**Kick-off: electric sit-stand corner desk**

People who work from home often have only a corner of a room, and want to change between sitting and standing. Most powered desks are straight. We will sell a powered L-shaped desk with the return on the user's right, 10,000 a year.

**Targets**
- Top at least 1.4 x 0.95 m, each wing at least 500 mm deep. The whole desk must fit a corner of 1.8 x 1.3 m.
- Working height from 650 mm or lower to 1,250 mm or higher, the range EN 527-1 gives for fully adjustable tables. We don't claim the rest of that standard.
- Carries and lifts 80 kg, up to half of it on the return.
- At full height it doesn't tip under a 100 N push from any side, or a 250 N lean on any edge.
- With 30 kg on it, a 400 mm rise takes 25 s at most.
- Holds its height without power. Stops when it meets an obstacle, up or down.
- Gaps at moving parts stay under 8 mm or over 25 mm, for fingers.
- Shows its height, stores at least three, and charges a phone at the front edge. A chair arm may strike the controls with 100 N.
- 60 kg at most. The buyer assembles it with hand tools.
- Ten moves a day for ten years, in dry rooms.

**Given**
It runs on the mains adapter we already buy: 29 V, 2 A.

**Cost**
The shop price is about 450 euros, so 180 euros ex works.

**Means**
We have a panel-furniture plant and a metal shop with laser cutting, presses, roll forming, tube bending, machining, welding and powder coating. Regular suppliers do die casting, forging, extrusion, plastics and rubber moulding, springs, gears, drives, electronics, cable sets, glass and packaging.

---

## What is lifted, and where it stands

80 kg is 785 N. I size for 1,000 N, a 300 N lean and a 200 N push on the end. The top is 1,600 x 1,090 mm with 600 mm wings.

Spread over the L, 59% of the load falls on the return's side: 0.59 x (1,000 + 230 N of top) + about 135 N of column head, rails and glide drag = 860 N on the right column.

## Two columns under an L

| Choice | Alternative at the brief's limits | Why it loses |
|---|---|---|
| Three-tube columns | Two tubes | 650 - 25 (top) - 33 (foot) leaves 592 mm of tube for a 600 mm stroke: they part |
| Two columns | A third under the return | Half as many again of the dearest assembly; cost decides |
| Longer right foot | Equal 670 mm feet | 40 kg standing 140 mm from the return's front edge leaves 79 N m against tipping; a 100 N pull at 1.275 m needs 127 |
| A motor in each column | One motor and a cross shaft | The columns stand 185 mm out of line, so the shaft needs angled joints |
| 25 mm top | 38 mm | 36 kg instead of 24, and about 64 kg in all |

The right column stands 185 mm forward, which shortens the return's lever on it. Its foot is 1,105 mm long and puts the front leveller 563 mm ahead of the column. The 40 kg then stands 41 mm inside the tipping line, and the desk's own 209 N m remains. The heel is 185 mm longer than the left foot's, which brings both back levellers in line, behind the top's edge.

## A spindle that telescopes too

The tubes measure 50 x 80, 44 x 74 and 38 x 68 mm, with 1.5 mm walls. Each joint travels 325 mm and keeps at least 131 mm nested.

One spindle for 650 mm would not fit either. A solid Tr 12 x 9 P3 right-hand spindle stands on the foot, inside a hollow Tr 22 x 9 P3 left-hand one. The motor turns the hollow spindle through a hexagonal drive tube. The nut at its lower end climbs the solid spindle, while its outer thread raises a second nut, the load tube and the top. The leads are equal, so each turn lifts 18 mm. A connector and two tie rods make the middle tube follow the lower nut.

Weight runs down the load tube and the spindles. The three column tubes take the bending.

## Speed from 58 W

Self-locking single-start threads would hold the height by themselves. At friction 0.10 they turn 37% of the work into lift, against 63% for three starts. With the same motor they give 6 mm a turn: 91 rpm (75 x 29/24) makes 9 mm/s, or 44 s for 400 mm.

I take three starts, which give 27 mm/s unloaded. Their lead angles of 15.3 and 8.0 degrees exceed the 5.9 degree friction angle, so the load can turn them back. A worm gear and a spring brake in the motor hold it.

The right motor needs 860 N x (5.25 x 0.387 + 10.25 x 0.247 mm) = 3.9 N m, and is rated at 7. The controller cuts off at 8 N m, where the threads push 8/3.93 x 860 = 1,750 N. I size the drive pieces for that.

The nuts are acetal on greased steel. The smaller thread bears 860 N on 371 mm2, or 2.3 MPa.

## Steady on ordinary tube

Tight tube tolerances would cost more than sorted plastic. The coated tubes are gauged, and glides come in 16 thicknesses, 0.04 mm apart. Each facing pair then has 0.04 mm of play at most. Over glides 97 to 108 mm apart, the top rocks by about 0.55 mm each way at full height.

## Column heads and frame

Each motor lies in a welded box with 2 mm walls and a 5 mm floor, into which the outer tube is welded. Angle rails and a channel-shaped side bracket bolt to it. Two cranked tubes bridge the 185 mm offset. Both columns are alike; only feet and side brackets differ.

## Keys and collisions

The keypad sits 4 mm behind the top's edge, which takes knocks at its own height. It has up, down and four memory keys, a display, and USB-A and USB-C sockets.

A sudden rise in motor current shows a collision. On the way down an obstacle unloads the motors, so a gyro on the control board watches for tilt and stops them. The model shows the boards without their components.

## Materials and processes at 10,000 desks

| Pieces | Material | Process, and what it asks |
|---|---|---|
| Top | Faced MDF | Routed; round inside corner, blind pilots from one side |
| Feet, column tubes | S355 | Sawn and drilled welded tube, powder coated |
| Side brackets | S355 | Punched and roll-formed; one section throughout |
| Rails | S235 | The same |
| Cranked links | S235 | Bent tube with rivet nuts |
| Housings, plates | S235 | Stamped, then welded; seats locate the tubes |
| Solid spindle | C45 | Headed and thread-rolled |
| Hollow spindle | S235 tube | Thread-rolled; blank at the pitch diameter |
| Nuts, glides, coupling, spindle head | Acetal | Moulded, nuts tapped; even walls and draft |
| Connector, yoke | PA6 | Moulded |
| Drive tube; tie rods | 6063-T6; 6061-T6 | Extruded; sawn bar |
| Lids, keypad shells; control box | ABS; ABS V0 | Moulded; 2 mm walls, cored bosses |
| Foot caps; key mat; display window | PP; silicone; PC | Moulded; pressed; die-cut |

S235 won't do for the outer tube: I estimate 238 MPa beside its weld.

Bought: gear motors, adapter, levellers, edge band, press, weld and rivet nuts, spring pins, lead bushings, clips, washers and screws.

## Order of assembly

1. Weld and coat the tubes with their plates.
2. Build the spindles with their nuts, then add load tube, yoke, rods and connector.
3. Gauge the tubes, and peg in the glides as the tubes are nested. Put the inner tube into the middle one, lower the spindles in, pin the yoke and anchor the solid spindle. Then lower all this into the outer tube.
4. Screw the mounting plate to the housing; fit motor, lead and lid. Build the keypad and the control box.
5. The buyer bolts on feet, brackets, rails and links, screws on the top, keypad, control box and adapter, and plugs in the leads.

## Check against the brief

The model that follows doesn't have the thicker steel asked for below yet. That holds up its release.

| Target | Verdict |
|---|---|
| Top; corner | Met: 1,600 x 1,090 mm; 1,600 x 1,140 with feet. Both feet stand 50 mm behind the top, so the top can't touch the wall behind |
| Height | Met: 625 to 1,275 mm |
| Carry 80 kg | To be tested. The spindle buckles at 4,900 N against 1,750; I estimate up to 166 MPa in the housing floor, which yields at 235 |
| Lift 80 kg, half on the return | To be tested. At 100 kg I estimate 6.5 to 7.7 N m near full height, where the glides drag most; the last is with old grease, over the motor's rating and close to the 8 N m cut-off. The same sum is to be made for 80 kg before release; if it passes 7 N m, the motor must be stronger |
| Tipping | Met when empty: 500 N x 0.418 m / 1.275 m = 164 N pushes it over forwards, its weakest way. To be tested when loaded: with 80 kg centred 140 mm from the back and right edges about 240 N does, and 154 N with the load on the right edge itself. With a right heel as short as the left one, 109 N would do for the first, and less nearer the corner. Forwards, 40 kg right on the return's inner front corner leaves (209 - 73) / 1.275 = 107 N, so weight and balance have to be confirmed on the final desk. A 250 N lean makes at most 46 N m against 209 |
| 400 mm in 25 s | To be tested; about 19 s expected |
| Holds without power; stops at obstacles | To be tested |
| Finger gaps | Met at the columns as drawn: tubes lie 1.5 mm apart, and the lower ends of middle and outer tube stop 26 and 28 mm above the foot. That spares 1 mm, against which play and tolerances still have to be added up. Open beside the return, where nothing keeps a side wall off: it needs a spacer, or a manual that asks for more than 25 mm. Tubes 24 mm longer would close to 2 and 4 mm and could pinch; the price of the room is that at full height the top rocks, and the glides press and drag, about a quarter more |
| Controls | Met for display, four memories and two sockets. The 100 N knock is to be tested: about 7 MPa in the keypad's two pairs of ribs if it lands in the middle, up to 22 at one end. Two single ribs would bear 14 and up to 40, about where ABS yields |
| 60 kg | Met by estimate as drawn: about 52 kg, to be weighed with the thicker foot and floor, which may add 8 kg at most |
| Hand tools | Met: hex keys and a screwdriver |
| Ten years | To be tested: nuts and glides |
| 180 euros | Not costed; material, bought parts and hours have to be added up before release. Two like columns, ordinary tube with graded glides, and faced board serve it |

The small adapter makes the desk slow when heavily loaded: about 11 mm/s with 100 kg. Someone sitting on the return's tip (1,000 N) is beyond the ratings, but people will sit there all the same. At the inner corner that makes 1,000 N x 0.185 m = 185 N m against 209, so the desk stays up; with a toe 50 mm shorter, 218 against 199 would tip it. The strength for it is missed: I expect the housing floor to yield locally and the long foot, which bears about 7% more bending than one of 870 mm, to reach its yield. Foot and floor need thicker steel, to be worked out for 1,000 N on either corner of the tip.

design.py (build123d, millimetres) builds the pieces and their assembly, and ends with product, the parts list, where each made piece names the folder of its shop programs. Its other words: bodies: what moves as one, the first standing still; joins: how the copies of a body hold; joints: a tree, each at 0 in the pose drawn; flexible: thin and springy; stops: copies that meet at the end of a range; couples: gears, screws, belts and cables; cables: drawn only; order: each copy with the way it comes from, and how far; show: about six seconds of the product at work; comes_out: pulls right out; in_place: wound, tied or threaded where it sits; carries: the load of its use; yearly: how many are made in a year; spec: the ratings, loads, sizes and flows of such a product. Part 1 of 2:

FILE: design.py
"""Electric sit-stand corner desk: two three-tube columns, each lifted by a motor and a telescopic spindle."""
from math import asin, atan2, cos, degrees, radians, sin, tan

from build123d import *


# Top
HEIGHT = 645  # the frame runs from 600 to 1250, and the top lies on that
TOP_L, TOP_W, TOP_T = 1600, 600, 25
RETURN_W, RETURN_L = 600, 1090
CORNER_R, INNER_R = 20, 200
BAND_T = 1.5
UNDER = HEIGHT - TOP_T
PILOT_D, PILOT_DEPTH, WOOD_HOLE = 3.3, 19, 5.5  # for 4.2 and 4.8 screws from below
CLEAR = {3: 3.4, 4: 4.5, 6: 6.6}  # clearance holes
WALL, DRAFT = 2, 1  # of mouldings

# Feet
COLUMN_X, SET_FORWARD = 670, 185  # the right column stands forward, under the return
FOOT = (60, 20, 2.5, 4)  # width, height, wall, corner radius
FOOT_Z, HEEL, LONG_TOE = 13, 335, 585  # the long toe keeps the desk up when someone sits on the return's tip
LONG_HEEL = HEEL + SET_FORWARD  # both back levellers stand in line, behind the top's edge
FOOT_TOP = FOOT_Z + FOOT[1]
FOOT_BOLTS = [(x, y) for x in (-10, 10) for y in (-24, 24)]
FOOT_PLATE = (50, 76, 6)  # spreads the screws' pull to the foot's sides
PLUG_WELD_D, PLUG_WELD_Y, KEY_HOLE, ANCHOR_HOLE = 7, 24, 11, 17
CAP_L, CAP_NOSE, CAP_SPIGOT = 15, 8, 13
BARB_HOLE, BARB_IN, BARB_H = 5, 9.5, 0.6  # each cap snaps into the foot's underside
PAD_D, PAD_H, STUD_L, LEVELLER_IN = 60, 9, 17, 22
NUT_AF, NUT_H, NUT_PILOT, NUT_PILOT_H = 14, 6.5, 10.5, 0.9  # M8 weld nut, DIN 929

# Column tubes and glides
STAGE, RAISED, STEP = 325, 10, 2  # travel of each stage; how far it is out as drawn; the step left when lowered
FINGER_ROOM = 26  # left between the foot and the middle tube when lowered
TUBE_WALL, TUBE_R = 1.5, 3  # precision tube, its inner seam scarfed flush
OUTER, MIDDLE, INNER = (50, 80, 475), (44, 74, 467), (38, 68, 482)
MIDDLE_Z = FOOT_TOP + FINGER_ROOM + RAISED
OUTER_Z = MIDDLE_Z + STEP + RAISED
PEG_D, PEG_L, PEG_Y, PEG_IN, END_PEG_IN = 5, 1.4, 25, 12, 17
YOKE_PEG_IN = 20  # the middle tube's upper side glides lie under the yoke's pins
# Front and back glides reach to the corners, to spare the tubes' walls
WIDE_GLIDE, NARROW_GLIDE, MEDIUM_GLIDE, GLIDE_LEAD_IN = (60, 22), (32, 32), (38, 32), 0.7
# The coated tubes are gauged, and each facing pair of glides is picked to leave one step of play at most
GLIDE_STEP = 0.04
GLIDE_T = (OUTER[0] - MIDDLE[0]) / 2 - TUBE_WALL - GLIDE_STEP / 2  # the grade for tubes of nominal size
GLIDE_GRADES = [round(GLIDE_T + i * GLIDE_STEP, 2) for i in range(-9, 7)]
BOTTOM_T = 6

# Telescopic spindle: Tr 12 x 9 P3 right-hand inside Tr 22 x 9 P3 left-hand
PITCH, STARTS, SOLID_D, HOLLOW_D = 3, 3, 12, 22
LEAD, RUN_OUT = STARTS * PITCH, 1.5 * PITCH  # each nut has a plain mouth over its thread's run-out
SOLID_WIRE, HOLLOW_TUBE, HOLLOW_WALL = SOLID_D - PITCH / 2, 13 / 16 * IN, IN / 8  # blanks at the pitch diameters
HOLLOW_BORE = HOLLOW_TUBE - 2 * HOLLOW_WALL
NUT_L, NUT_D, SOCKET_D, SOCKET_L, MOUTH_PLAY, SEAT_D = 27, 17, 27, 14, 0.5, 8
TENON_AF, TENON_L, SHOULDER_D, SHOULDER_T, END_TAP = 8, 5.5, 16, 3, 14
JOURNAL_D, JOURNAL_L = 18, 16  # the hollow spindle's top, turned to under the thread's root
SOLID_Z = FOOT_TOP + BOTTOM_T - TENON_L
SOLID_THREAD = TENON_L + SHOULDER_T
SOLID_L = SOLID_THREAD + NUT_L + STAGE
HOLLOW_THREAD = SOCKET_L + NUT_L + STAGE
HOLLOW_L = HOLLOW_THREAD + JOURNAL_L
TURNING_Z = SOLID_Z + SOLID_THREAD + RAISED
HOLLOW_Z = TURNING_Z + NUT_L
FIXED_Z = HOLLOW_Z + SOCKET_L + RAISED
YOKE_PIN, HEAD_PIN, DRIVE_PIN = (4, 45), (5, 22), (4, 26)
SOCKET_SCREW_Z, NUT_SCREW_Z, POCKET_FLOOR = 7, 18, 12
DRIVE_AF, DRIVE_BORE, DRIVE_L = 25, 22.6, 419
DRIVE_Z = FIXED_Z + NUT_L + 1
STAR_L, STAR_RIB, HUB_D, HEAD_T, HEAD_NOSE, PLUG_BORE = 20, 3, 18, 4, 3, 8
LOAD_W, GUIDE_W, NUT_NOSE, NUT_FLANGE = 33, 34, 7, 10
# The connector runs in a groove of the turning nut and carries the middle tube by two rods
CONNECTOR_L, CONNECTOR_T, CONNECTOR_Z, COLLAR_D, COLLAR_T, PLAY = 64, 4, 19, 25, 3, 0.2
ROD_D, ROD_Y, ROD_TAP = 8, 24, 12
YOKE_H, YOKE_T, YOKE_PIN_Z = 10, 3, 6
YOKE_PIN_HOLE = YOKE_PIN[0] + PLAY  # the pins pass freely through yoke and rods, and grip in both walls of the middle tube
YOKE_Z = MIDDLE_Z + MIDDLE[2]
ROD_Z = TURNING_Z + CONNECTOR_Z + CONNECTOR_T
ROD_L = YOKE_Z - ROD_Z

# Leads, and the bushings that grip them
LEAD_D, BUSH_D, BUSH_AF, BUSH_HEAD, BUSH_L, BUSH_PANEL, BUSH_BARB = 6, 12, 10.8, (15, 13.2, 6.4), 16, 2.4, 13

# Column head: a welded box of folded walls, a thick floor and the plate that carries the side bracket
HOUSING_T, FLOOR_T = 2, 5
HOUSING_L, HOUSING_W, HOUSING_H, HOUSING_END, HOUSING_R = 185, 100, 55, 44, 10
HOUSING_TIP = HOUSING_L - HOUSING_END
PLATE_Z = OUTER_Z + OUTER[2]  # the outer tube passes through the floor and ends flush with it
HOUSING_Z = PLATE_Z - FLOOR_T
PLATE, PLATE_CORNER = (76, 84, 4), 16
PLATE_SCREWS = [(x, y) for x in (-33, 33) for y in (-12, 12)]
MOTOR_SCREWS = [(x, y) for x in (-16, 16) for y in (-35, 35)]
MOTOR_Z = PLATE_Z + PLATE[2]
LOAD_L = MOTOR_Z - FIXED_Z - NUT_FLANGE
GEARBOX, LUG_T, CAN_D, CAN_L, CAN_X, CAN_Y, SHAFT_D, SHAFT_L = (60, 60, 42), 6, 40, 94, 24, 20, 12, 27
LID_SCREWS, LID_SKIRT = [(20, -20), (-20, 20)], 5
LEAD_Z = HOUSING_H - LID_SKIRT - BUSH_BARB / 2
CLINCH_HOLE, CLINCH_EDGE = 8.7, 13  # for M6 press nuts

# Frame
SHEET, FRAME_R = 2, 2  # thickness and inside bend radius
BOLT_DROP = 32  # all frame bolts lie this far under the top
BOLT_Z = UNDER - BOLT_DROP
RAIL_L, RAIL_H, RAIL_FLANGE, RAIL_START = 530, 64, 22, -15
RAIL_BOLTS = (30, 120)  # from each end
RAIL_SCREWS, RAIL_SCREW_Y = (50, 265, 480), 13
LINK = (20, 40, 1.2, 3)  # the cranked tubes between the left and right rails
RIVET_HOLE, RIVET_HEAD_D, RIVET_HEAD, RIVET_L, RIVET_THREAD = 9, 13, 1.5, 14, 6.5  # M6 rivet nut
LINK_KNEES, LINK_R, LINK_END = (-142, 78), 60, 300
LINK_Y = HOUSING_W / 2 - RIVET_HEAD - LINK[0] / 2
LINK_ANGLE = degrees(atan2(SET_FORWARD, LINK_KNEES[1] - LINK_KNEES[0]))
LINK_NUTS = [(side * (COLUMN_X - RAIL_START - RAIL_L + x), y) for side, y in ((-1, 0), (1, -SET_FORWARD)) for x in RAIL_BOLTS]
BRACKET_W, BRACKET_H, SHORT_BRACKET, LONG_BRACKET = 25, 45, 400, 720
BRACKET_BOLTS, NOTCH_W, NOTCH_LIP = (-70, -35, 35, 70), 104, 11
BRACKET_SCREWS = {SHORT_BRACKET: (-180, -90, 90, 180), LONG_BRACKET: (-340, -215, -90, 90, 215, 340)}

# Keypad: x across, y up, z toward the user, face at z = 0
KEYPAD_X, KEYPAD_W, KEYPAD_H, KEYPAD_R = -587, 140, 35, (3, 8)
KEYPAD_BACK = 4  # the top's edge shields the keys from a knock
BEZEL_D, KEYPAD_D, BOARD_T = 8.4, 23, 1.6
KEY_D, KEY_PROUD, KEY_PITCH, KEY_X, KEY_Y = 11, 1.2, 15, 21.5, 2
KEYS = [(KEY_X + (i - 2.5) * KEY_PITCH, KEY_Y) for i in range(6)]
MAT, MAT_T, MAT_WEB = (90, 19), 1.1, 0.6
WINDOW_T, WINDOW_EDGE, WINDOW_X, WINDOW_ANGLE, WINDOW_R = 1, 2, -40, 56, 18
WINDOW_TIP, WINDOW_TAIL = -6, 2
DIGITS_X, DIGITS = -51, (25, 13)
KEYPAD_SCREWS = [(x, -10.5) for x in (-45, -5, 48)]
TAIL_W, TAIL_L, TAIL_T, TAIL_SCREWS = 110, 55, 2.5, [(-40, -34), (40, -34)]
GUSSET_X, GUSSET_T, GUSSET_H = (27, 32), 1.8, 30
USB_PORTS = [(1, 16.5, 10), (-1, 13, 7.6)]  # end, width, depth: room for a USB-A and a USB-C plug
KEYPAD_LEAD, TURRET_D, TURRET_H = (12, 0), 22, 8  # the cores fan out under the lead's bushing

# Control box and mains adapter: z points down from the top's underside
CONTROL_AT, CONTROL, CONTROL_R = (-227, -152), (78, 140, 42), 5
BASE_H, BASE_T, WELL_FLOOR = 9, 2.5, 2
CONTROL_SCREWS = [(x, y) for x in (-26, 26) for y in (-57, 57)]
CONTROL_EARS, EAR_W = [(-47, 50), (47, -50)], 18
PORTS = {"left motor": (1, -14, 17, 15), "right motor": (1, 14, 17, 15),
         "supply": (-1, -38, 9, 15), "keypad": (-1, 22, 14, 8)}  # side, y, width, height
SOCKET_PEGS = [(31.5, s * y) for s in (-1, 1) for y in (9.8, 18.2)] + [(-31.5, PORTS["supply"][1])]  # of the 4.2 mm power sockets
ADAPTER_AT, ADAPTER, ADAPTER_LUGS, ADAPTER_LUG_T = (-450, -114), (120, 52, 32), [(-69, 0), (69, 0)], 3

# Cable clips: x, y and heading of the lead; along each pair of rails, before the motors' sockets, and behind the keypad
RAIL_CLIPS, SOCKET_CLIPS, KEYPAD_CLIPS = [(230, 0, 0), (500, 0, 0)], [(-127, -77, -90), (-42, -170, 180)], [(-500, -205, 0), (-340, -174, 0)]
CLIP_W, CLIP_T, CLIP_LEGS, CLIP_SCREW, CLIP_L = 10, 1.2, 2.6, 11, 16

UP = (Align.CENTER, Align.CENTER, Align.MIN)
DOWN = (Align.CENTER, Align.CENTER, Align.MAX)
COLUMNS = [Location((-COLUMN_X, 0, 0)), Location((COLUMN_X, -SET_FORWARD, 0), (0, 0, 180))]  # local +x points inward
BRACKETS = list(zip(COLUMNS, BRACKET_SCREWS))
BRACKET_X = -HOUSING_END - SHEET + BRACKET_W / 2
KEYPAD = Location((KEYPAD_X, KEYPAD_BACK - TOP_W / 2, UNDER - KEYPAD_H / 2), (90, 0, 0))
CONTROL_BOX = Location((*CONTROL_AT, UNDER), (180, 0, 0))
SUPPLY = Location((*ADAPTER_AT, UNDER), (180, 0, 0))


def facing(point, normal, x=None):
    """A place whose z axis is the given normal."""
    return Location(Plane(point, x_dir=x, z_dir=normal))


def wood_screws():
    """Where each screw into the top bears, in the product's frame."""
    seats = [c * Pos(RAIL_START + x, s * (HOUSING_W / 2 + RAIL_SCREW_Y), UNDER - SHEET) for c in COLUMNS for s in (-1, 1) for x in RAIL_SCREWS]
    seats += [c * Pos(BRACKET_X, y, UNDER - SHEET) for c, length in BRACKETS for y in BRACKET_SCREWS[length]]
    seats += [KEYPAD * Pos(x, KEYPAD_H / 2 - TAIL_T, z) for x, z in TAIL_SCREWS]
    seats += [CONTROL_BOX * Pos(x, y, BASE_T) for x, y in CONTROL_EARS]
    seats += [SUPPLY * Pos(x, y, ADAPTER_LUG_T) for x, y in ADAPTER_LUGS]
    return [seat.position for seat in seats]


def clip_runs():
    """Places of the clips along the left motor's, the right motor's and the keypad's lead."""
    under = lambda x, y, heading: Location((x, y, UNDER), (0, 0, heading)) * Rot(180, 0, 0) * Rot(0, 0, 90)
    return [[c * under(*p) for p in RAIL_CLIPS] + [under(*last)] for c, last in zip(COLUMNS, SOCKET_CLIPS)] + [[under(*p) for p in KEYPAD_CLIPS]]


def clip_screws():
    return [(clip * Pos(CLIP_SCREW, 0, CLIP_LEGS)).position for run in clip_runs() for clip in run]


def peg_rows(size, top):
    """Heights of the pegs in the sides, and in front and back, at one end of a tube."""
    side = YOKE_PEG_IN if top and size == MIDDLE else PEG_IN
    return [size[2] - z if top else z for z in (side, END_PEG_IN)]


def glide_seats(size, base, top):
    """Places of the side glides, and of the front and back glides: outside a tube's top, or inside its lower end."""
    (side_z, end_z), (inset, way) = peg_rows(size, top), (0, -1) if top else (TUBE_WALL, 1)
    sides = [facing((s * (size[0] / 2 - inset), 0, base + side_z), (s * way, 0, 0), (0, 1, 0)) for s in (-1, 1)]
    ends = [facing((0, s * (size[1] / 2 - inset), base + end_z), (0, s * way, 0), (1, 0, 0)) for s in (-1, 1)]
    return sides, ends


def wall_holes(size, top):
    """Mouths of the peg holes round one end of a tube; z points out of the wall."""
    side_z, end_z = peg_rows(size, top)
    return ([facing((s * size[0] / 2, y, side_z), (s, 0, 0)) for s in (-1, 1) for y in (-PEG_Y, PEG_Y)]
            + [facing((0, s * size[1] / 2, end_z), (0, s, 0)) for s in (-1, 1)])


def yoke_pins(top):
    """Middles of the two pins that go right through middle tube, yoke and tie rods."""
    return [facing((0, y, top - YOKE_PIN_Z), (1, 0, 0)) for y in (-ROD_Y, ROD_Y)]


def opposite(r, z):
    """Two places at radius r that face outward, to front and back."""
    return [facing((0, s * r, z), (0, s, 0)) for s in (-1, 1)]


def rounded_polygon(corners):
    """From corners with their radii."""
    with BuildSketch(mode=Mode.PRIVATE) as outline:
        Polygon(*[point for point, _ in corners], align=None)
        for point, r in corners:
            if r:
                fillet(outline.vertices().sort_by_distance(point)[0], r)
    return outline.sketch


def tube_section(w, h, wall, r):
    with BuildSketch(mode=Mode.PRIVATE) as section:
        RectangleRounded(w, h, r)
        RectangleRounded(w - 2 * wall, h - 2 * wall, r - wall, mode=Mode.SUBTRACT)
    return section.sketch


def channel_section(w, h, t, r):
    """A U of sheet, standing on its web at y = 0."""
    with BuildSketch(mode=Mode.PRIVATE) as section:
        with Locations((0, h)):
            add(tube_section(w, 2 * h, t, r + t))
        Rectangle(w, h, align=(Align.CENTER, Align.MIN), mode=Mode.INTERSECT)
    return section.sketch


def blunt_hexagon(across_flats):
    with BuildSketch(mode=Mode.PRIVATE) as section:
        RegularPolygon(across_flats / 2, 6, major_radius=False)
        Circle(across_flats / 2 / cos(radians(30)) - 0.5, mode=Mode.INTERSECT)
    return section.sketch


def star_section(hub, across_flats):
    """A hub with six ribs that end in the corners of a hexagon."""
    with BuildSketch(mode=Mode.PRIVATE) as section:
        Circle(hub / 2)
        for angle in (0, 60, 120):
            Rectangle(2 * across_flats, STAR_RIB, rotation=angle)
        fillet(section.vertices().sort_by_distance((0, 0))[:12], 1)
        add(blunt_hexagon(across_flats), mode=Mode.INTERSECT)
    return section.sketch


def drafted(d, h, z=0, xy=((0, 0),), mode=Mode.ADD, draft=DRAFT):
    """Round bosses or cored holes, d across at z, that narrow over h (downward if h is negative)."""
    with Locations(*[Location((x, y, z), (180 if h < 0 else 0, 0, 0)) for x, y in xy]):
        Cone(d / 2, d / 2 - abs(h) * tan(radians(draft)), abs(h), align=UP, mode=mode)


# ---- Top

def top_corners(inset):
    """Corners with their radii, from the square one at the back right."""
    right, back = TOP_L / 2 - inset, TOP_W / 2 - inset
    inner, front = TOP_L / 2 - RETURN_W + inset, TOP_W / 2 - RETURN_L + inset
    return [((right, back), 0), ((-right, back), CORNER_R - inset), ((-right, -back), CORNER_R - inset),
            ((inner, -back), INNER_R + inset), ((inner, front), CORNER_R - inset), ((right, front), CORNER_R - inset)]


def top_outline(inset):
    return rounded_polygon(top_corners(inset))


def make_top():
    with BuildPart() as top:
        extrude(top_outline(BAND_T), TOP_T, dir=(0, 0, 1))
        with Locations(*[(p.X, p.Y) for p in wood_screws() + clip_screws()]):
            Cylinder(PILOT_D / 2, PILOT_DEPTH, align=UP, mode=Mode.SUBTRACT)
    return top.part


def make_edge_band():
    with BuildPart() as band:
        extrude(top_outline(0), TOP_T, dir=(0, 0, 1))
        fillet(band.edges().filter_by(Plane.XY), 1)
        extrude(top_outline(BAND_T), TOP_T, dir=(0, 0, 1), mode=Mode.SUBTRACT)
    return band.part


# ---- Feet

def foot(heel, toe):
    with BuildPart() as tube:
        with BuildSketch(Plane.XZ.offset(-heel)):
            with Locations((0, FOOT[1] / 2)):
                add(tube_section(*FOOT))
        extrude(amount=heel + toe)
        with BuildSketch(Plane.XY.offset(FOOT[1])):
            Circle(ANCHOR_HOLE / 2)
            with Locations(*FOOT_BOLTS):
                Circle(CLEAR[6] / 2)
            with Locations((0, -PLUG_WELD_Y), (0, PLUG_WELD_Y)):
                Circle(PLUG_WELD_D / 2)
        extrude(amount=-FOOT[2], mode=Mode.SUBTRACT)
        with BuildSketch():
            with Locations(*FOOT_BOLTS):
                Circle(KEY_HOLE / 2)
            with Locations((0, heel - LEVELLER_IN), (0, LEVELLER_IN - toe)):
                Circle(NUT_PILOT / 2)
            with Locations((0, heel - BARB_IN), (0, BARB_IN - toe)):
                Circle(BARB_HOLE / 2)
        extrude(amount=FOOT[2], mode=Mode.SUBTRACT)
    return tube.part


def make_short_foot():
    return foot(HEEL, HEEL)


def make_long_foot():
    return foot(LONG_HEEL, LONG_TOE)


def make_foot_plate():
    with BuildPart() as plate:
        with BuildSketch():
            RectangleRounded(*FOOT_PLATE[:2], 4)
            Circle(ANCHOR_HOLE / 2, mode=Mode.SUBTRACT)
            with Locations(*FOOT_BOLTS):
                Circle(CLEAR[6] / 2, mode=Mode.SUBTRACT)
        extrude(amount=FOOT_PLATE[2])
    return plate.part


def make_foot_cap():
    w, h, wall, r = FOOT
    slope = degrees(atan2(h - CAP_NOSE, CAP_L))
    bevel = Plane((0, h / 2, 0), z_dir=(0, cos(radians(slope)), sin(radians(slope))))
    with BuildPart(mode=Mode.PRIVATE) as hollow:
        with BuildSketch(Plane.XY.offset(-CAP_SPIGOT)):
            RectangleRounded(w - 2 * wall - 3, h - 2 * wall - 3, 1)
        extrude(amount=CAP_SPIGOT + CAP_L - WALL, taper=DRAFT / 2)
        split(bisect_by=bevel.offset(-WALL), keep=Keep.BOTTOM)
    with BuildPart(mode=Mode.PRIVATE) as barb:
        tip = (0, wall - h / 2 - BARB_H, -BARB_IN)
        with Locations(facing(tip, (0, 1, 0))):
            Cylinder(BARB_HOLE / 2 - PLAY, 2 * BARB_H, align=UP)
        split(bisect_by=Plane(tip, z_dir=(0, cos(radians(20)), sin(radians(20)))))  # lead-in
    with BuildPart() as cap:
        with BuildSketch():
            RectangleRounded(w, h, r)
        extrude(amount=CAP_L, taper=DRAFT)
        split(bisect_by=bevel, keep=Keep.BOTTOM)
        with BuildSketch():
            RectangleRounded(w - 2 * wall, h - 2 * wall, r - wall)
        extrude(amount=-CAP_SPIGOT, taper=DRAFT / 2)
        add(barb.part)
        add(hollow.part, mode=Mode.SUBTRACT)
    return cap.part


def make_leveller():
    with BuildPart() as leveller:
        Cylinder(PAD_D / 2, PAD_H, align=UP)
        fillet(leveller.edges().filter_by(GeomType.CIRCLE), 1.5)
        Cylinder(10, FOOT_Z, align=UP)
        Cylinder(4, FOOT_Z + STUD_L, align=UP)  # M8 stud
    return leveller.part


# ---- Column tubes

def column_tube(size, tops):
    with BuildPart() as tube:
        extrude(tube_section(*size[:2], TUBE_WALL, TUBE_R), size[2])
        with Locations(*[mouth for top in tops for mouth in wall_holes(size, top)]):
            Cylinder(PEG_D / 2, 3 * TUBE_WALL, mode=Mode.SUBTRACT)
    return tube.part


def make_outer_tube():
    return column_tube(OUTER, [False])


def make_middle_tube():
    with BuildPart() as tube:
        add(column_tube(MIDDLE, [False, True]))
        with Locations(*yoke_pins(MIDDLE[2])):
            Hole(YOKE_PIN[0] / 2)
    return tube.part


def make_inner_tube():
    return column_tube(INNER, [True])

def glide(size, pegs, grade=GLIDE_T):
    with BuildPart() as pad:
        with BuildSketch():
            RectangleRounded(*size, 2)
        extrude(amount=-grade)
        chamfer(pad.edges().group_by(Axis.Z)[0], GLIDE_LEAD_IN)
        with Locations(*[(x, 0) for x in pegs]):
            Cylinder((PEG_D + 0.1) / 2, PEG_L, align=UP)
        chamfer(pad.edges().group_by(Axis.Z)[-1], 0.3)
    return pad.part


def make_wide_glide(grade=GLIDE_T):
    return glide(WIDE_GLIDE, (-PEG_Y, PEG_Y), grade)


def make_narrow_glide(grade=GLIDE_T):
    return glide(NARROW_GLIDE, (0,), grade)


def make_medium_glide(grade=GLIDE_T):
    return glide(MEDIUM_GLIDE, (0,), grade)


def tenon_section(play):
    with BuildSketch(mode=Mode.PRIVATE) as section:
        Circle(SHOULDER_D / 2 + play)
        Rectangle(TENON_AF + 2 * play, 2 * SHOULDER_D, mode=Mode.INTERSECT)
    return section.sketch


def make_bottom_plate():
    with BuildPart() as plate:
        with BuildSketch():
            RectangleRounded(*[side - 2 * TUBE_WALL - PLAY for side in INNER[:2]], 3)
            add(tenon_section(0.1), mode=Mode.SUBTRACT)
            with Locations(*FOOT_BOLTS):
                Circle(3, mode=Mode.SUBTRACT)  # M6
        extrude(amount=BOTTOM_T)
    return plate.part

# ---- Telescopic spindle

def make_solid_spindle():
    with BuildPart() as spindle:
        extrude(tenon_section(0), TENON_L)
        with Locations((0, 0, TENON_L)):
            Cylinder(SHOULDER_D / 2, SHOULDER_T, align=UP)  # stands on the bottom plate
            Cylinder(SOLID_D / 2, SOLID_L - TENON_L, align=UP)
        Cylinder(2.5, END_TAP, align=UP, mode=Mode.SUBTRACT)  # M5, for the anchor screw
        with Locations((0, 0, SOLID_L)):
            Hole(3, END_TAP)  # M6, for the stop screw
    return spindle.part


def make_hollow_spindle():
    with BuildPart() as spindle:
        Cylinder(HOLLOW_TUBE / 2, SOCKET_L, align=UP)
        with Locations((0, 0, SOCKET_L)):
            Cylinder(HOLLOW_D / 2, HOLLOW_THREAD - SOCKET_L, align=UP)
        Cylinder(JOURNAL_D / 2, HOLLOW_L, align=UP)
        chamfer(spindle.edges().sort_by(Axis.Z)[-1], 0.5)
        Hole(HOLLOW_BORE / 2)
        with Locations(facing((0, 0, SOCKET_SCREW_Z), (0, 1, 0))):
            Hole(2)  # M4
        with Locations(facing((0, 0, HOLLOW_L - JOURNAL_L / 2), (1, 0, 0))):
            Hole(HEAD_PIN[0] / 2)
    return spindle.part


def make_turning_nut():
    collar, floor, slope = CONNECTOR_Z - PLAY, CONNECTOR_Z + CONNECTOR_T + PLAY, 0.3
    with BuildPart() as nut:
        with BuildSketch(Plane.XZ):  # the groove's flanks slope, to leave a split mould
            Polygon((SOLID_D / 2, 0), (NUT_D / 2, 0), (NUT_D / 2, collar - COLLAR_T), (COLLAR_D / 2, collar - COLLAR_T + slope),
                    (COLLAR_D / 2, collar - slope), (NUT_D / 2, collar), (NUT_D / 2, floor), (SOCKET_D / 2, floor + slope),
                    (SOCKET_D / 2, NUT_L + SOCKET_L), (SOLID_D / 2, NUT_L + SOCKET_L), align=None)
        revolve(axis=Axis.Z)
        with Locations(facing((0, 0, NUT_L + SOCKET_SCREW_Z), (0, 1, 0))):
            Cylinder(SEAT_D / 2, SOCKET_D)  # flat seats for the screws' heads
            Hole(2 + PLAY / 2)
        drafted(HOLLOW_TUBE + 0.35, -SOCKET_L, NUT_L + SOCKET_L, mode=Mode.SUBTRACT, draft=DRAFT / 2)
        Cylinder((SOLID_D + MOUTH_PLAY) / 2, RUN_OUT, align=UP, mode=Mode.SUBTRACT)
    return nut.part


def nut_ribs(width, z, pad=STAR_RIB):
    with BuildSketch(Plane.XY.offset(z), mode=Mode.PRIVATE) as section:
        Circle(SOCKET_D / 2)
        for angle in (0, 45, 135):
            Rectangle(2 * width, STAR_RIB, rotation=angle)
        Rectangle(pad, width)
        RectangleRounded(width, width, TUBE_R - TUBE_WALL, mode=Mode.INTERSECT)
    return section.sketch


def make_fixed_nut():
    """The square load tube keeps it from turning, and the tips of two screws from falling out."""
    with BuildPart() as nut:
        extrude(nut_ribs(GUIDE_W + 2, NUT_NOSE), -NUT_NOSE, taper=DRAFT / 2)
        with BuildSketch(Plane.XY.offset(NUT_NOSE)) as flange:
            RectangleRounded(GUIDE_W, GUIDE_W, 4)
        with BuildSketch():
            RectangleRounded(SOCKET_D + PLAY, SOCKET_D + PLAY, 10)
        loft(mode=Mode.INTERSECT)  # the nose finds the inner tube's mouth on the way down
        extrude(flange.sketch, NUT_FLANGE - NUT_NOSE, taper=DRAFT)
        extrude(nut_ribs(LOAD_W - 2 * (TUBE_WALL + PLAY), NUT_FLANGE, 2 * STAR_RIB), NUT_L - NUT_FLANGE, taper=DRAFT / 2)
        Hole(HOLLOW_D / 2)
        drafted(HOLLOW_D + MOUTH_PLAY, RUN_OUT, mode=Mode.SUBTRACT)
        with Locations(*opposite(POCKET_FLOOR, NUT_SCREW_Z)):
            Cylinder(CLEAR[3] / 2, LOAD_W, align=UP, mode=Mode.SUBTRACT)
    return nut.part


def make_spindle_head():
    """A hexagonal cap on the hollow spindle's journal: it slides in the drive tube, and its rim stops the fixed nut."""
    height, tip = JOURNAL_L + HEAD_T, DRIVE_BORE / 2 - HEAD_NOSE
    with BuildPart() as head:
        extrude(blunt_hexagon(DRIVE_BORE - 2 * PLAY), height, taper=DRAFT / 2)
        Cone(tip + height, tip, height, align=UP, mode=Mode.INTERSECT)  # lead-in
        drafted(JOURNAL_D + 2 * PLAY, JOURNAL_L + PLAY, mode=Mode.SUBTRACT, draft=DRAFT / 2)
        drafted(HOLLOW_BORE - 2 * PLAY, -JOURNAL_L - PLAY, JOURNAL_L + PLAY, draft=DRAFT / 2)
        drafted(PLUG_BORE, WALL - height, height, mode=Mode.SUBTRACT, draft=DRAFT / 2)
        with Locations(facing((0, 0, JOURNAL_L / 2), (1, 0, 0))):
            Hole(HEAD_PIN[0] / 2)
    return head.part


def make_drive_tube():
    with BuildPart() as tube:
        with BuildSketch() as section:
            RegularPolygon(DRIVE_AF / 2, 6, major_radius=False)
            fillet(section.vertices(), 1.5)
            RegularPolygon(DRIVE_BORE / 2, 6, major_radius=False, mode=Mode.SUBTRACT)
        extrude(amount=DRIVE_L)
        with Locations(facing((0, 0, DRIVE_L - STAR_L / 2), (0, 1, 0))):
            Hole(DRIVE_PIN[0] / 2)
    return tube.part


def make_coupling():
    with BuildPart() as coupling:
        extrude(star_section(HUB_D, DRIVE_BORE - 0.3), STAR_L, taper=DRAFT / 2)
        drafted(SHAFT_D + 0.45, STAR_L, mode=Mode.SUBTRACT, draft=DRAFT / 2)
        with Locations(facing((0, 0, STAR_L / 2), (0, 1, 0))):
            Hole(DRIVE_PIN[0] / 2)
    return coupling.part


def make_load_tube():
    with BuildPart() as tube:
        extrude(tube_section(LOAD_W, LOAD_W, TUBE_WALL, TUBE_R), LOAD_L)
        with Locations(facing((0, 0, NUT_SCREW_Z - NUT_FLANGE), (0, 1, 0))):
            Hole(1.5)  # M3
    return tube.part


def make_connector():
    with BuildPart() as connector:
        with BuildSketch():
            RectangleRounded(GUIDE_W, CONNECTOR_L, 4)
            with Locations((GUIDE_W / 2, 0)):
                SlotCenterToCenter(GUIDE_W, NUT_D + 3 * PLAY, mode=Mode.SUBTRACT)
        extrude(amount=CONNECTOR_T, taper=DRAFT)
        with Locations((0, -ROD_Y), (0, ROD_Y)):
            Hole(CLEAR[4] / 2)
    return connector.part


def make_tie_rod():
    with BuildPart() as rod:
        Cylinder(ROD_D / 2, ROD_L, align=UP)
        Cylinder(2, ROD_TAP, align=UP, mode=Mode.SUBTRACT)  # M4
        with Locations(facing((0, 0, ROD_L - YOKE_PIN_Z), (1, 0, 0))):
            Hole(YOKE_PIN_HOLE / 2)
    return rod.part


def yoke_section(inset):
    with BuildSketch(mode=Mode.PRIVATE) as section:
        RectangleRounded(*[side - 2 * (TUBE_WALL + PLAY + inset) for side in MIDDLE[:2]], 3.5 - inset)
    return section.sketch


def make_yoke():
    with BuildPart() as yoke:
        extrude(yoke_section(0).moved(Pos(0, 0, -YOKE_H)), YOKE_H, taper=DRAFT)
        extrude(yoke_section(2.4).moved(Pos(0, 0, -YOKE_H)), YOKE_H - YOKE_T, taper=DRAFT, mode=Mode.SUBTRACT)
        fillet(yoke.edges().filter_by_position(Axis.Z, -YOKE_T - PLAY, -YOKE_T + PLAY), 0.8)
        with BuildSketch():
            RectangleRounded(GUIDE_W + 0.6, GUIDE_W + 0.6, 2)
            with Locations((0, -ROD_Y), (0, ROD_Y)):
                Circle(ROD_D / 2 + PLAY)
        extrude(amount=-YOKE_T, mode=Mode.SUBTRACT)
        with Locations(*yoke_pins(0)):
            Hole(YOKE_PIN_HOLE / 2)
    return yoke.part


# ---- Column head

def rail_nuts():
    """Inner mouths of the holes for the press nuts that take the rails."""
    return [facing((RAIL_START + x, s * (HOUSING_W / 2 - HOUSING_T), BOLT_Z - HOUSING_Z), (0, -s, 0)) for s in (-1, 1) for x in RAIL_BOLTS]


def housing_outline(inset=0):
    with BuildSketch(mode=Mode.PRIVATE) as outline:
        with Locations((HOUSING_L / 2 - HOUSING_END, 0)):
            Rectangle(HOUSING_L - 2 * inset, HOUSING_W - 2 * inset)
        fillet(outline.vertices().group_by(Axis.X)[-1], HOUSING_R + HOUSING_T - inset)
        fillet(outline.vertices().group_by(Axis.X)[0], 2.5)
    return outline.sketch


def make_motor_housing():
    """The sides and the inner end."""
    with BuildPart() as housing:
        with BuildSketch():
            with Locations(Location((HOUSING_TIP, 0), 90)):
                add(channel_section(HOUSING_W, HOUSING_L - HOUSING_T, HOUSING_T, HOUSING_R))
        extrude(amount=HOUSING_H)
        with Locations(*rail_nuts()):
            Cylinder(CLINCH_HOLE / 2, HOUSING_T, align=DOWN, mode=Mode.SUBTRACT)
        with BuildSketch(Plane.YZ.offset(HOUSING_TIP)):  # the lead is laid in from above; the lid keeps its bushing down
            with Locations((CAN_Y, LEAD_Z - BUSH_D / 2)):
                RectangleRounded(BUSH_AF, HOUSING_H, 2, align=(Align.CENTER, Align.MIN))
        extrude(amount=-HOUSING_T, mode=Mode.SUBTRACT)
    return housing.part


def tube_seat(w, h):
    """An opening that a tube is pushed through and welded in."""
    with BuildSketch(mode=Mode.PRIVATE) as seat:
        RectangleRounded(w + PLAY, h + PLAY, TUBE_R)
    return seat.sketch


def make_housing_floor():
    with BuildPart() as floor:
        with BuildSketch():
            add(housing_outline(HOUSING_T))
            add(tube_seat(*OUTER[:2]), mode=Mode.SUBTRACT)
            with Locations(*PLATE_SCREWS):
                Circle(CLEAR[4] / 2, mode=Mode.SUBTRACT)
        extrude(amount=FLOOR_T)
    return floor.part


def make_bracket_plate():
    """The housing's outer end. Its ears reach into the side bracket, past that one's notch."""
    bolts = BOLT_Z - HOUSING_Z
    with BuildPart() as plate:
        with BuildSketch() as outline:
            Rectangle(HOUSING_W, HOUSING_H, align=(Align.CENTER, Align.MIN))
            with Locations((0, HOUSING_H)):
                Rectangle(2 * (BRACKET_BOLTS[-1] + CLINCH_EDGE), HOUSING_H - bolts + CLINCH_EDGE, align=(Align.CENTER, Align.MAX))
            fillet(outline.vertices(), 2)
            with Locations(*[(x, bolts) for x in BRACKET_BOLTS]):
                Circle(CLINCH_HOLE / 2, mode=Mode.SUBTRACT)
        extrude(amount=HOUSING_T)
    return plate.part


def make_mounting_plate():
    with BuildPart() as plate:
        with BuildSketch() as outline:
            Rectangle(*PLATE[:2])
            chamfer(outline.vertices(), PLATE_CORNER)
            fillet(outline.vertices(), 4)
            add(tube_seat(LOAD_W, LOAD_W), mode=Mode.SUBTRACT)
            with Locations(*PLATE_SCREWS, *MOTOR_SCREWS):
                Circle(2, mode=Mode.SUBTRACT)  # M4
        extrude(amount=PLATE[2])
    return plate.part


def make_gear_motor():
    length, width, height = GEARBOX
    with BuildPart() as motor:
        with BuildSketch():
            RectangleRounded(length, width, 10)
        extrude(amount=height)
        with BuildSketch():
            for x, y in MOTOR_SCREWS[1::2]:
                with Locations((x, 0)):
                    SlotCenterToCenter(2 * y, 12, rotation=90)
            with Locations(*MOTOR_SCREWS):
                Circle(CLEAR[4] / 2, mode=Mode.SUBTRACT)
        extrude(amount=LUG_T)
        Cylinder(LOAD_W / 2 - TUBE_WALL - PLAY, 2, align=DOWN)  # centres it in the load tube
        with Locations(facing((CAN_X, CAN_Y, height / 2), (1, 0, 0))):
            Cylinder(CAN_D / 2, CAN_L, align=UP)
        with Locations((0, 0, height - 4)):
            Cylinder(SHAFT_D / 2 + 0.05, height, align=DOWN, mode=Mode.SUBTRACT)
        with Locations(*[(x, y, height) for x, y in LID_SCREWS]):
            Hole(2, 10)  # M4
    return motor.part


def make_motor_shaft():
    with BuildPart() as shaft:
        with Locations((0, 0, -SHAFT_L)):
            Cylinder(SHAFT_D / 2, SHAFT_L + GEARBOX[2] - 4, align=UP)
        with Locations(facing((0, 0, DRIVE_Z + DRIVE_L - STAR_L / 2 - MOTOR_Z), (0, 1, 0))):
            Hole(DRIVE_PIN[0] / 2)
    return shaft.part


WELL_H = HOUSING_Z + HOUSING_H - MOTOR_Z - GEARBOX[2]


def make_housing_lid():
    skirt = HOUSING_T + 2 * PLAY
    with BuildPart() as lid:
        extrude(housing_outline(0.5), WALL)
        extrude(housing_outline(skirt), -LID_SKIRT, taper=DRAFT)
        extrude(housing_outline(skirt + 1.5), -LID_SKIRT, taper=-DRAFT, mode=Mode.SUBTRACT)
        drafted(13, -WELL_H, xy=LID_SCREWS)
        drafted(9.5, -WELL_H, WALL, LID_SCREWS, Mode.SUBTRACT)
        with Locations(*LID_SCREWS):
            Hole(CLEAR[4] / 2)
    return lid.part


# ---- Frame

def make_rail():
    """Along x; the web's inner face lies on y = 0 and the flange's top on z = 0."""
    with BuildPart() as rail:
        with BuildSketch(Plane.YZ):
            with Locations(Location((RAIL_FLANGE, 0), 180)):
                add(channel_section(2 * RAIL_FLANGE, RAIL_H, SHEET, FRAME_R))
            Rectangle(RAIL_FLANGE, RAIL_H, align=(Align.MIN, Align.MAX), mode=Mode.INTERSECT)
        extrude(amount=RAIL_L)
        with Locations(*[facing((at, 0, -BOLT_DROP), (0, 1, 0)) for x in RAIL_BOLTS for at in (x, RAIL_L - x)]):
            Hole(CLEAR[6] / 2)
        with Locations(*[(x, RAIL_SCREW_Y) for x in RAIL_SCREWS]):
            Hole(CLEAR[6] / 2)  # wide, to take up the frame's tolerances
    return rail.part


def link(side):
    """A cranked tube with rivet nut holes in its front (-1) or back (1) wall."""
    with BuildPart() as tube:
        with BuildLine() as path:
            FilletPolyline((-LINK_END, 0), (LINK_KNEES[0], 0), (LINK_KNEES[1], -SET_FORWARD), (LINK_END, -SET_FORWARD), radius=LINK_R)
        with BuildSketch(Plane.YZ.offset(-LINK_END)):
            add(tube_section(*LINK))
        sweep(path=path.wire())
        with Locations(*[facing((x, y + side * LINK[0] / 2, 0), (0, side, 0)) for x, y in LINK_NUTS]):
            Cylinder(RIVET_HOLE / 2, 3 * LINK[2], mode=Mode.SUBTRACT)
    return tube.part


def make_front_link():
    return link(-1)


def make_back_link():
    return link(1)


def bracket(length):
    """Along y, web on top at z = 0; the inner flange is notched over the motor housing."""
    with BuildPart() as channel:
        with BuildSketch(Plane.XZ):
            add(channel_section(BRACKET_W, BRACKET_H, SHEET, FRAME_R), rotation=180)
        extrude(amount=length / 2, both=True)
        with BuildSketch(Plane.YZ):
            with Locations((0, -NOTCH_LIP - BRACKET_H / 2)):
                RectangleRounded(NOTCH_W, BRACKET_H, 2)
        extrude(amount=BRACKET_W, mode=Mode.SUBTRACT)
        with Locations(*[facing((0, y, -BOLT_DROP), (-1, 0, 0)) for y in BRACKET_BOLTS]):
            Cylinder(CLEAR[6] / 2, BRACKET_W, align=UP, mode=Mode.SUBTRACT)
        with Locations(*[(0, y) for y in BRACKET_SCREWS[length]]):
            Hole(CLEAR[6] / 2)
    return channel.part


def make_short_bracket():
    return bracket(SHORT_BRACKET)


def make_long_bracket():
    return bracket(LONG_BRACKET)


# ---- Keypad

def keypad_outline(inset=0, z=0):
    with BuildSketch(Plane.XY.offset(z), mode=Mode.PRIVATE) as outline:
        Rectangle(KEYPAD_W - 2 * inset, KEYPAD_H - 2 * inset)
        fillet(outline.vertices().group_by(Axis.Y)[-1], max(KEYPAD_R[0] - inset, 1))
        fillet(outline.vertices().group_by(Axis.Y)[0], KEYPAD_R[1] - inset)
    return outline.sketch


def window_outline():
    """The dark pane over the digits, which sweeps down in an S and runs out under the first key."""
    left, top = WINDOW_EDGE - KEYPAD_W / 2, KEYPAD_H / 2 - WINDOW_EDGE
    tail = WINDOW_TAIL - top
    knee = WINDOW_X + (top - tail) / tan(radians(WINDOW_ANGLE))
    return rounded_polygon([((left, -top), KEYPAD_R[1] - WINDOW_EDGE), ((WINDOW_TIP, -top), 0.8), ((WINDOW_TIP, tail), 0.8),
                            ((knee, tail), WINDOW_R), ((WINDOW_X, top), WINDOW_R), ((left, top), KEYPAD_R[0] - WINDOW_EDGE)])


def make_keypad_bezel():
    with BuildPart() as bezel:
        extrude(keypad_outline(0, -BEZEL_D), BEZEL_D, taper=DRAFT)
        fillet(bezel.faces().sort_by(Axis.Z)[-1].edges(), 1)
        extrude(keypad_outline(WALL, -BEZEL_D), BEZEL_D - WALL, taper=DRAFT, mode=Mode.SUBTRACT)
        extrude(offset(window_outline(), 0.15, mode=Mode.PRIVATE), WINDOW_T, dir=(0, 0, -1), mode=Mode.SUBTRACT)
        with BuildSketch():
            with Locations(*KEYS):
                Circle(KEY_D / 2 + 0.4)
            with Locations((DIGITS_X, KEY_Y)):
                RectangleRounded(*DIGITS, 1)
        extrude(amount=-WALL, mode=Mode.SUBTRACT)
        drafted(5.2, WALL - BEZEL_D, -WALL, KEYPAD_SCREWS)
        with Locations(*[(x, y, -BEZEL_D) for x, y in KEYPAD_SCREWS]):
            Cylinder(0.85, BEZEL_D - WALL, align=UP, mode=Mode.SUBTRACT)
    return bezel.part


def make_display_window():
    with BuildPart() as window:
        extrude(window_outline(), WINDOW_T, dir=(0, 0, 1))
    return window.part


def make_key_mat():
    under = -WALL - MAT_T
    with BuildPart() as mat:
        with BuildSketch(Plane.XY.offset(-WALL)):
            with Locations((KEY_X, KEY_Y)):
                RectangleRounded(*MAT, 2)
        extrude(amount=WALL - BEZEL_D)
        with BuildSketch(Plane.XY.offset(under)):
            with Locations((KEY_X, KEY_Y)):
                RectangleRounded(MAT[0] - 2 * MAT_T, MAT[1] - 2 * MAT_T, 0.8)
        extrude(amount=-BEZEL_D, mode=Mode.SUBTRACT)
        with BuildSketch(Plane.XY.offset(under)):  # a thin web round each key lets it move
            with Locations(*KEYS):
                Circle(KEY_D / 2 + 0.6)
                Circle(KEY_D / 2 - 1, mode=Mode.SUBTRACT)
        extrude(amount=MAT_T - MAT_WEB, mode=Mode.SUBTRACT)
        with Locations(*[(x, y, -WALL) for x, y in KEYS]):
            Cylinder(KEY_D / 2, WALL + KEY_PROUD, align=UP)
        fillet(mat.edges().group_by(Axis.Z)[-1], 1)
    return mat.part


def make_keypad_board():
    with BuildPart() as board:
        extrude(keypad_outline(WALL + 0.5), BOARD_T)
        with Locations(*KEYPAD_SCREWS):
            Hole(1.35)
    return board.part


def keypad_tail():
    """The plate behind the case that is screwed to the top."""
    with BuildPart(mode=Mode.PRIVATE) as tail:
        with BuildSketch(Plane((0, KEYPAD_H / 2, -BEZEL_D), x_dir=(1, 0, 0), z_dir=(0, 1, 0))) as plan:
            Trapezoid(TAIL_W, TAIL_L - BEZEL_D, 85, align=(Align.CENTER, Align.MIN))
            fillet(plan.vertices().group_by(Axis.Y)[-1], 6)
        extrude(amount=-2 * TAIL_T)
        split(bisect_by=Plane((0, KEYPAD_H / 2 - TAIL_T, TAIL_SCREWS[0][1]), z_dir=(0, 1, tan(radians(DRAFT / 2)))))
    return tail.part


def keypad_gussets():
    """Two pairs of ribs that carry a knock on the keypad to the tail's screws."""
    top, reach = KEYPAD_H / 2 - 1, TAIL_L - KEYPAD_D - 1
    with BuildPart(mode=Mode.PRIVATE) as ribs:
        with BuildSketch(Plane.XY.offset(-KEYPAD_D)):
            with Locations(*[(s * x, top) for s in (-1, 1) for x in GUSSET_X]):
                Rectangle(GUSSET_T, GUSSET_H + 1, align=(Align.CENTER, Align.MAX))
        extrude(amount=-reach, taper=DRAFT / 2)
        split(bisect_by=Plane((0, top - GUSSET_H, -KEYPAD_D), z_dir=(0, reach, GUSSET_H - 3)))
    return ribs.part

def make_keypad_case():
    depth = KEYPAD_D - BEZEL_D
    with BuildPart() as case:
        extrude(keypad_outline(0, -BEZEL_D), -depth, taper=DRAFT)
        add([keypad_tail(), keypad_gussets()])
        with Locations(*[facing((x, 0, z), (0, 1, 0)) for x, z in TAIL_SCREWS]):
            Hole(WOOD_HOLE / 2)
        extrude(keypad_outline(WALL, -BEZEL_D), WALL - depth, taper=DRAFT, mode=Mode.SUBTRACT)
        drafted(5.8, depth - WALL - BOARD_T, WALL - KEYPAD_D, KEYPAD_SCREWS)
        drafted(2.7, depth, -KEYPAD_D, KEYPAD_SCREWS, Mode.SUBTRACT, DRAFT / 2)
        for end, width, deep in USB_PORTS:
            with BuildSketch(Plane.XY.offset(-BEZEL_D)):
                with Locations((end * (KEYPAD_W / 2 - WALL / 2), KEY_Y)):
                    Rectangle(3 * WALL, width)
            extrude(amount=-deep, taper=DRAFT, mode=Mode.SUBTRACT)
        drafted(TURRET_D, -TURRET_H, -KEYPAD_D, [KEYPAD_LEAD])
        drafted(TURRET_D - 2 * WALL, -TURRET_H, WALL - KEYPAD_D, [KEYPAD_LEAD], Mode.SUBTRACT)
        with BuildSketch(Plane.XY.offset(-KEYPAD_D - TURRET_H)):
            with Locations(KEYPAD_LEAD):
                Circle(BUSH_D / 2)
                Rectangle(BUSH_D, BUSH_AF, mode=Mode.INTERSECT)
        extrude(amount=WALL, mode=Mode.SUBTRACT)
    return case.part

# ---- Control box

def control_outline(inset=0, z=0):
    with BuildSketch(Plane.XY.offset(z), mode=Mode.PRIVATE) as outline:
        RectangleRounded(CONTROL[0] - 2 * inset, CONTROL[1] - 2 * inset, CONTROL_R - inset)
    return outline.sketch


def make_control_base():
    with BuildPart() as base:
        extrude(control_outline(-BASE_H * tan(radians(DRAFT))), BASE_H, taper=DRAFT)
        with BuildSketch():
            for x, y in CONTROL_EARS:
                SlotCenterPoint((x / 2, y), (x, y), EAR_W)
            with Locations(*CONTROL_EARS):
                Circle(WOOD_HOLE / 2, mode=Mode.SUBTRACT)
        extrude(amount=BASE_T)
        extrude(control_outline(WALL, BASE_H), BASE_T - BASE_H, taper=DRAFT, mode=Mode.SUBTRACT)
        drafted(6.6, BASE_H - BOARD_T - BASE_T, BASE_T, CONTROL_SCREWS)
        with Locations(*[(x, y, BASE_H - BOARD_T) for x, y in CONTROL_SCREWS]):
            Hole(1.15, 6.5)
    return base.part


def make_control_board():
    with BuildPart() as board:
        extrude(control_outline(WALL + 0.5), BOARD_T)
        with Locations(*CONTROL_SCREWS):
            Hole(1.6)
        with Locations(*SOCKET_PEGS):
            Hole(1.5)
    return board.part


def make_control_cover():
    depth = CONTROL[2] - BASE_H
    with BuildPart() as cover:
        extrude(control_outline(0, BASE_H), depth, taper=DRAFT)
        fillet(cover.faces().sort_by(Axis.Z)[-1].edges(), 2)
        extrude(control_outline(WALL, BASE_H), depth - WALL, taper=DRAFT, mode=Mode.SUBTRACT)
        drafted(11, WALL - depth, CONTROL[2] - WALL, CONTROL_SCREWS)
        drafted(7.6, WELL_FLOOR - depth, CONTROL[2], CONTROL_SCREWS, Mode.SUBTRACT)
        with Locations(*CONTROL_SCREWS):
            Hole(1.6)
        for side, y, width, height in PORTS.values():
            with BuildSketch(Plane.XY.offset(BASE_H)):
                with Locations((side * (CONTROL[0] - WALL) / 2, y)):
                    Rectangle(3 * WALL, width)
            extrude(amount=height, taper=DRAFT, mode=Mode.SUBTRACT)
        with BuildSketch(Plane.XY.offset(CONTROL[2])):  # vents
            with GridLocations(0, 10, 1, 7):
                SlotOverall(40, 3)
        extrude(amount=-WALL, mode=Mode.SUBTRACT)
    return cover.part


def make_mains_adapter():
    with BuildPart() as adapter:
        with BuildSketch():
            RectangleRounded(*ADAPTER[:2], 5)
        extrude(amount=ADAPTER[2])
        with BuildSketch():
            SlotCenterToCenter(2 * ADAPTER_LUGS[1][0], EAR_W)
            with Locations(*ADAPTER_LUGS):
                Circle(WOOD_HOLE / 2, mode=Mode.SUBTRACT)
        extrude(amount=ADAPTER_LUG_T)
        with BuildSketch(Plane.YZ.offset(-ADAPTER[0] / 2)):  # C8 inlet; the detachable mains cord is left off
            with Locations((0, ADAPTER[2] / 2)):
                SlotOverall(19, 11)
        extrude(amount=15, mode=Mode.SUBTRACT)
    return adapter.part


# ---- Standard parts

def make_screw(d, length, head_d, head_h, dome=True, socket=True):
    with BuildPart() as screw:
        Cylinder(head_d / 2, head_h, align=UP)
        fillet(screw.edges().sort_by(Axis.Z)[-1], head_h * (0.8 if dome else 0.1))
        Cylinder(d / 2, length, align=DOWN)
        chamfer(screw.edges().sort_by(Axis.Z)[0], d * (0.1 if socket else 0.35))
        with BuildSketch(Plane.XY.offset(head_h)):
            if socket:
                RegularPolygon(d * (0.33 if dome else 0.41), 6, major_radius=False)
            else:
                Rectangle(d, d / 5)
                Rectangle(d / 5, d)
        extrude(amount=-head_h / 2, mode=Mode.SUBTRACT)
    return screw.part


def make_rivet_nut():
    with BuildPart() as nut:  # without the bulge that setting raises
        Cylinder(RIVET_HEAD_D / 2, RIVET_HEAD, align=UP)
        Cylinder(RIVET_HOLE / 2, RIVET_L, align=DOWN)
        Hole(3)
        with Locations((0, 0, RIVET_HEAD)):
            Hole(3.5, RIVET_HEAD + RIVET_L - RIVET_THREAD)
    return nut.part


def make_weld_nut():
    with BuildPart() as nut:
        with BuildSketch():
            RegularPolygon(NUT_AF / 2, 6, major_radius=False)
        extrude(amount=NUT_H)
        Cylinder(NUT_PILOT / 2 - 0.05, NUT_PILOT_H, align=DOWN)
        Hole(4)
    return nut.part


def make_press_nut():
    with BuildPart() as nut:
        Cylinder(5.5, 4, align=UP)
        Cylinder(CLINCH_HOLE / 2, 0.9, align=DOWN)
        Hole(3)
    return nut.part


def make_spring_pin(d, length):
    with BuildPart() as pin:
        Cylinder(d / 2, length)
        Hole(0.3 * d)
        with Locations((0, -d / 2)):
            Box(0.12 * d, d, length, mode=Mode.SUBTRACT)
    return pin.part


def make_anchor_washer():
    with BuildPart() as washer:
        Cylinder(7.5, 1, align=UP)
        Hole(2.65)
    return washer.part


def make_stop_screw():
    with BuildPart() as screw:
        add(make_screw(6, 10, 10, 3.3))
        Cylinder(6.8, 1.2, align=UP)  # flange
    return screw.part


def make_lead_bushing():
    """Two halves that close round the lead; the head seats on z = 0 and the flats face y."""
    tail = BUSH_L - BUSH_HEAD[2]
    with BuildPart() as bushing:
        Cylinder(BUSH_D / 2 - 0.1, BUSH_PANEL, align=DOWN)
        with Locations((0, 0, -tail)):
            Cone(BUSH_D / 2 - 0.9, BUSH_BARB / 2, tail - BUSH_PANEL, align=UP)
        Box(2 * BUSH_D, BUSH_AF - 0.2, 2 * BUSH_L, mode=Mode.INTERSECT)
        with BuildSketch():
            Circle(BUSH_HEAD[0] / 2)
            Rectangle(*BUSH_HEAD[:2], mode=Mode.INTERSECT)
        extrude(amount=BUSH_HEAD[2])
        Hole(LEAD_D / 2)
        Box(2 * BUSH_D, 0.3, tail, align=DOWN, mode=Mode.SUBTRACT)
    return bushing.part


def make_cable_clip():
    """The lead runs along y, the screw stands at +x."""
    loop, bend = (LEAD_D + CLIP_T) / 2, 1 + CLIP_T / 2
    axis, leg = loop + CLIP_T / 2, CLIP_LEGS - CLIP_T / 2
    fall = degrees(asin((axis - leg - bend) / (loop + bend)))
    knee = (loop + bend) * cos(radians(fall))
    with BuildPart() as clip:
        with BuildLine(Plane.XZ) as path:
            Line((CLIP_L, CLIP_T / 2), (0, CLIP_T / 2))
            CenterArc((0, axis), loop, -90, -270 - fall)
            CenterArc((knee, leg + bend), bend, 180 - fall, 90 + fall)
            Line((knee, leg), (CLIP_L, leg))
        with BuildSketch(Plane((CLIP_L, 0, CLIP_T / 2), x_dir=(0, 1, 0), z_dir=(-1, 0, 0))):
            Rectangle(CLIP_W, CLIP_T)
        sweep(path=path.line)
        with Locations((CLIP_SCREW, 0)):
            Hole(2.2)
        fillet(clip.edges().filter_by(Axis.Z).group_by(Axis.X)[-1], 4)
    return clip.part


def each(piece, *places):
    """Copies of a piece at the given places (or heights) in both columns, left first."""
    return [c * (p if isinstance(p, Location) else Pos(0, 0, p)) * piece for c in COLUMNS for p in places]


def at(piece, places):
    return [place * piece for place in places]


def downward(points, z):
    return [Location((x, y, z), (180, 0, 0)) for x, y in points]


FOOT_ENDS = [(x, y, way) for x, y0, heel, toe in ((-COLUMN_X, 0, HEEL, HEEL), (COLUMN_X, -SET_FORWARD, LONG_HEEL, LONG_TOE))
             for y, way in ((y0 - toe, -1), (y0 + heel, 1))]
LEVELLERS = [(x, y - way * LEVELLER_IN) for x, y, way in FOOT_ENDS]

if __name__ == "__main__":
    glides = [glide_seats(INNER, FOOT_TOP, True), glide_seats(MIDDLE, MIDDLE_Z, False), glide_seats(MIDDLE, MIDDLE_Z, True), glide_seats(OUTER, OUTER_Z, False)]
    rods = [(0, -ROD_Y), (0, ROD_Y)]
    bracket_plate = facing((-HOUSING_END, 0, HOUSING_Z), (1, 0, 0), (0, 1, 0))
    press_nuts = [Pos(0, 0, HOUSING_Z) * nut for nut in rail_nuts()] + [bracket_plate * Pos(x, BOLT_Z - HOUSING_Z, HOUSING_T) for x in BRACKET_BOLTS]
    link_nuts = [facing((x, y + s * (LINK_Y + LINK[0] / 2), BOLT_Z), (0, s, 0)) for s in (-1, 1) for x, y in LINK_NUTS]
    assembly = Compound(children=[
        Pos(0, 0, UNDER) * make_top(),  # Top-1
        Pos(0, 0, UNDER) * make_edge_band(),  # Edge band-1
        Pos(-COLUMN_X, 0, FOOT_Z) * make_short_foot(),  # Short foot-1
        Pos(COLUMN_X, -SET_FORWARD, FOOT_Z) * make_long_foot(),  # Long foot-1
        *each(make_foot_plate(), FOOT_TOP - FOOT[2] - FOOT_PLATE[2]),  # Foot plate
        *at(make_foot_cap(), [facing((x, y, FOOT_Z + FOOT[1] / 2), (0, way, 0), (-way, 0, 0)) for x, y, way in FOOT_ENDS]),  # Foot cap
        *at(make_weld_nut(), [Pos(x, y, FOOT_Z + FOOT[2]) for x, y in LEVELLERS]),  # Foot nut
        *at(make_leveller(), [Pos(x, y) for x, y in LEVELLERS]),  # Leveller
        *each(make_screw(6, 14, 10, 6, dome=False), *downward(FOOT_BOLTS, FOOT_TOP - FOOT[2] - FOOT_PLATE[2])),  # Foot screw
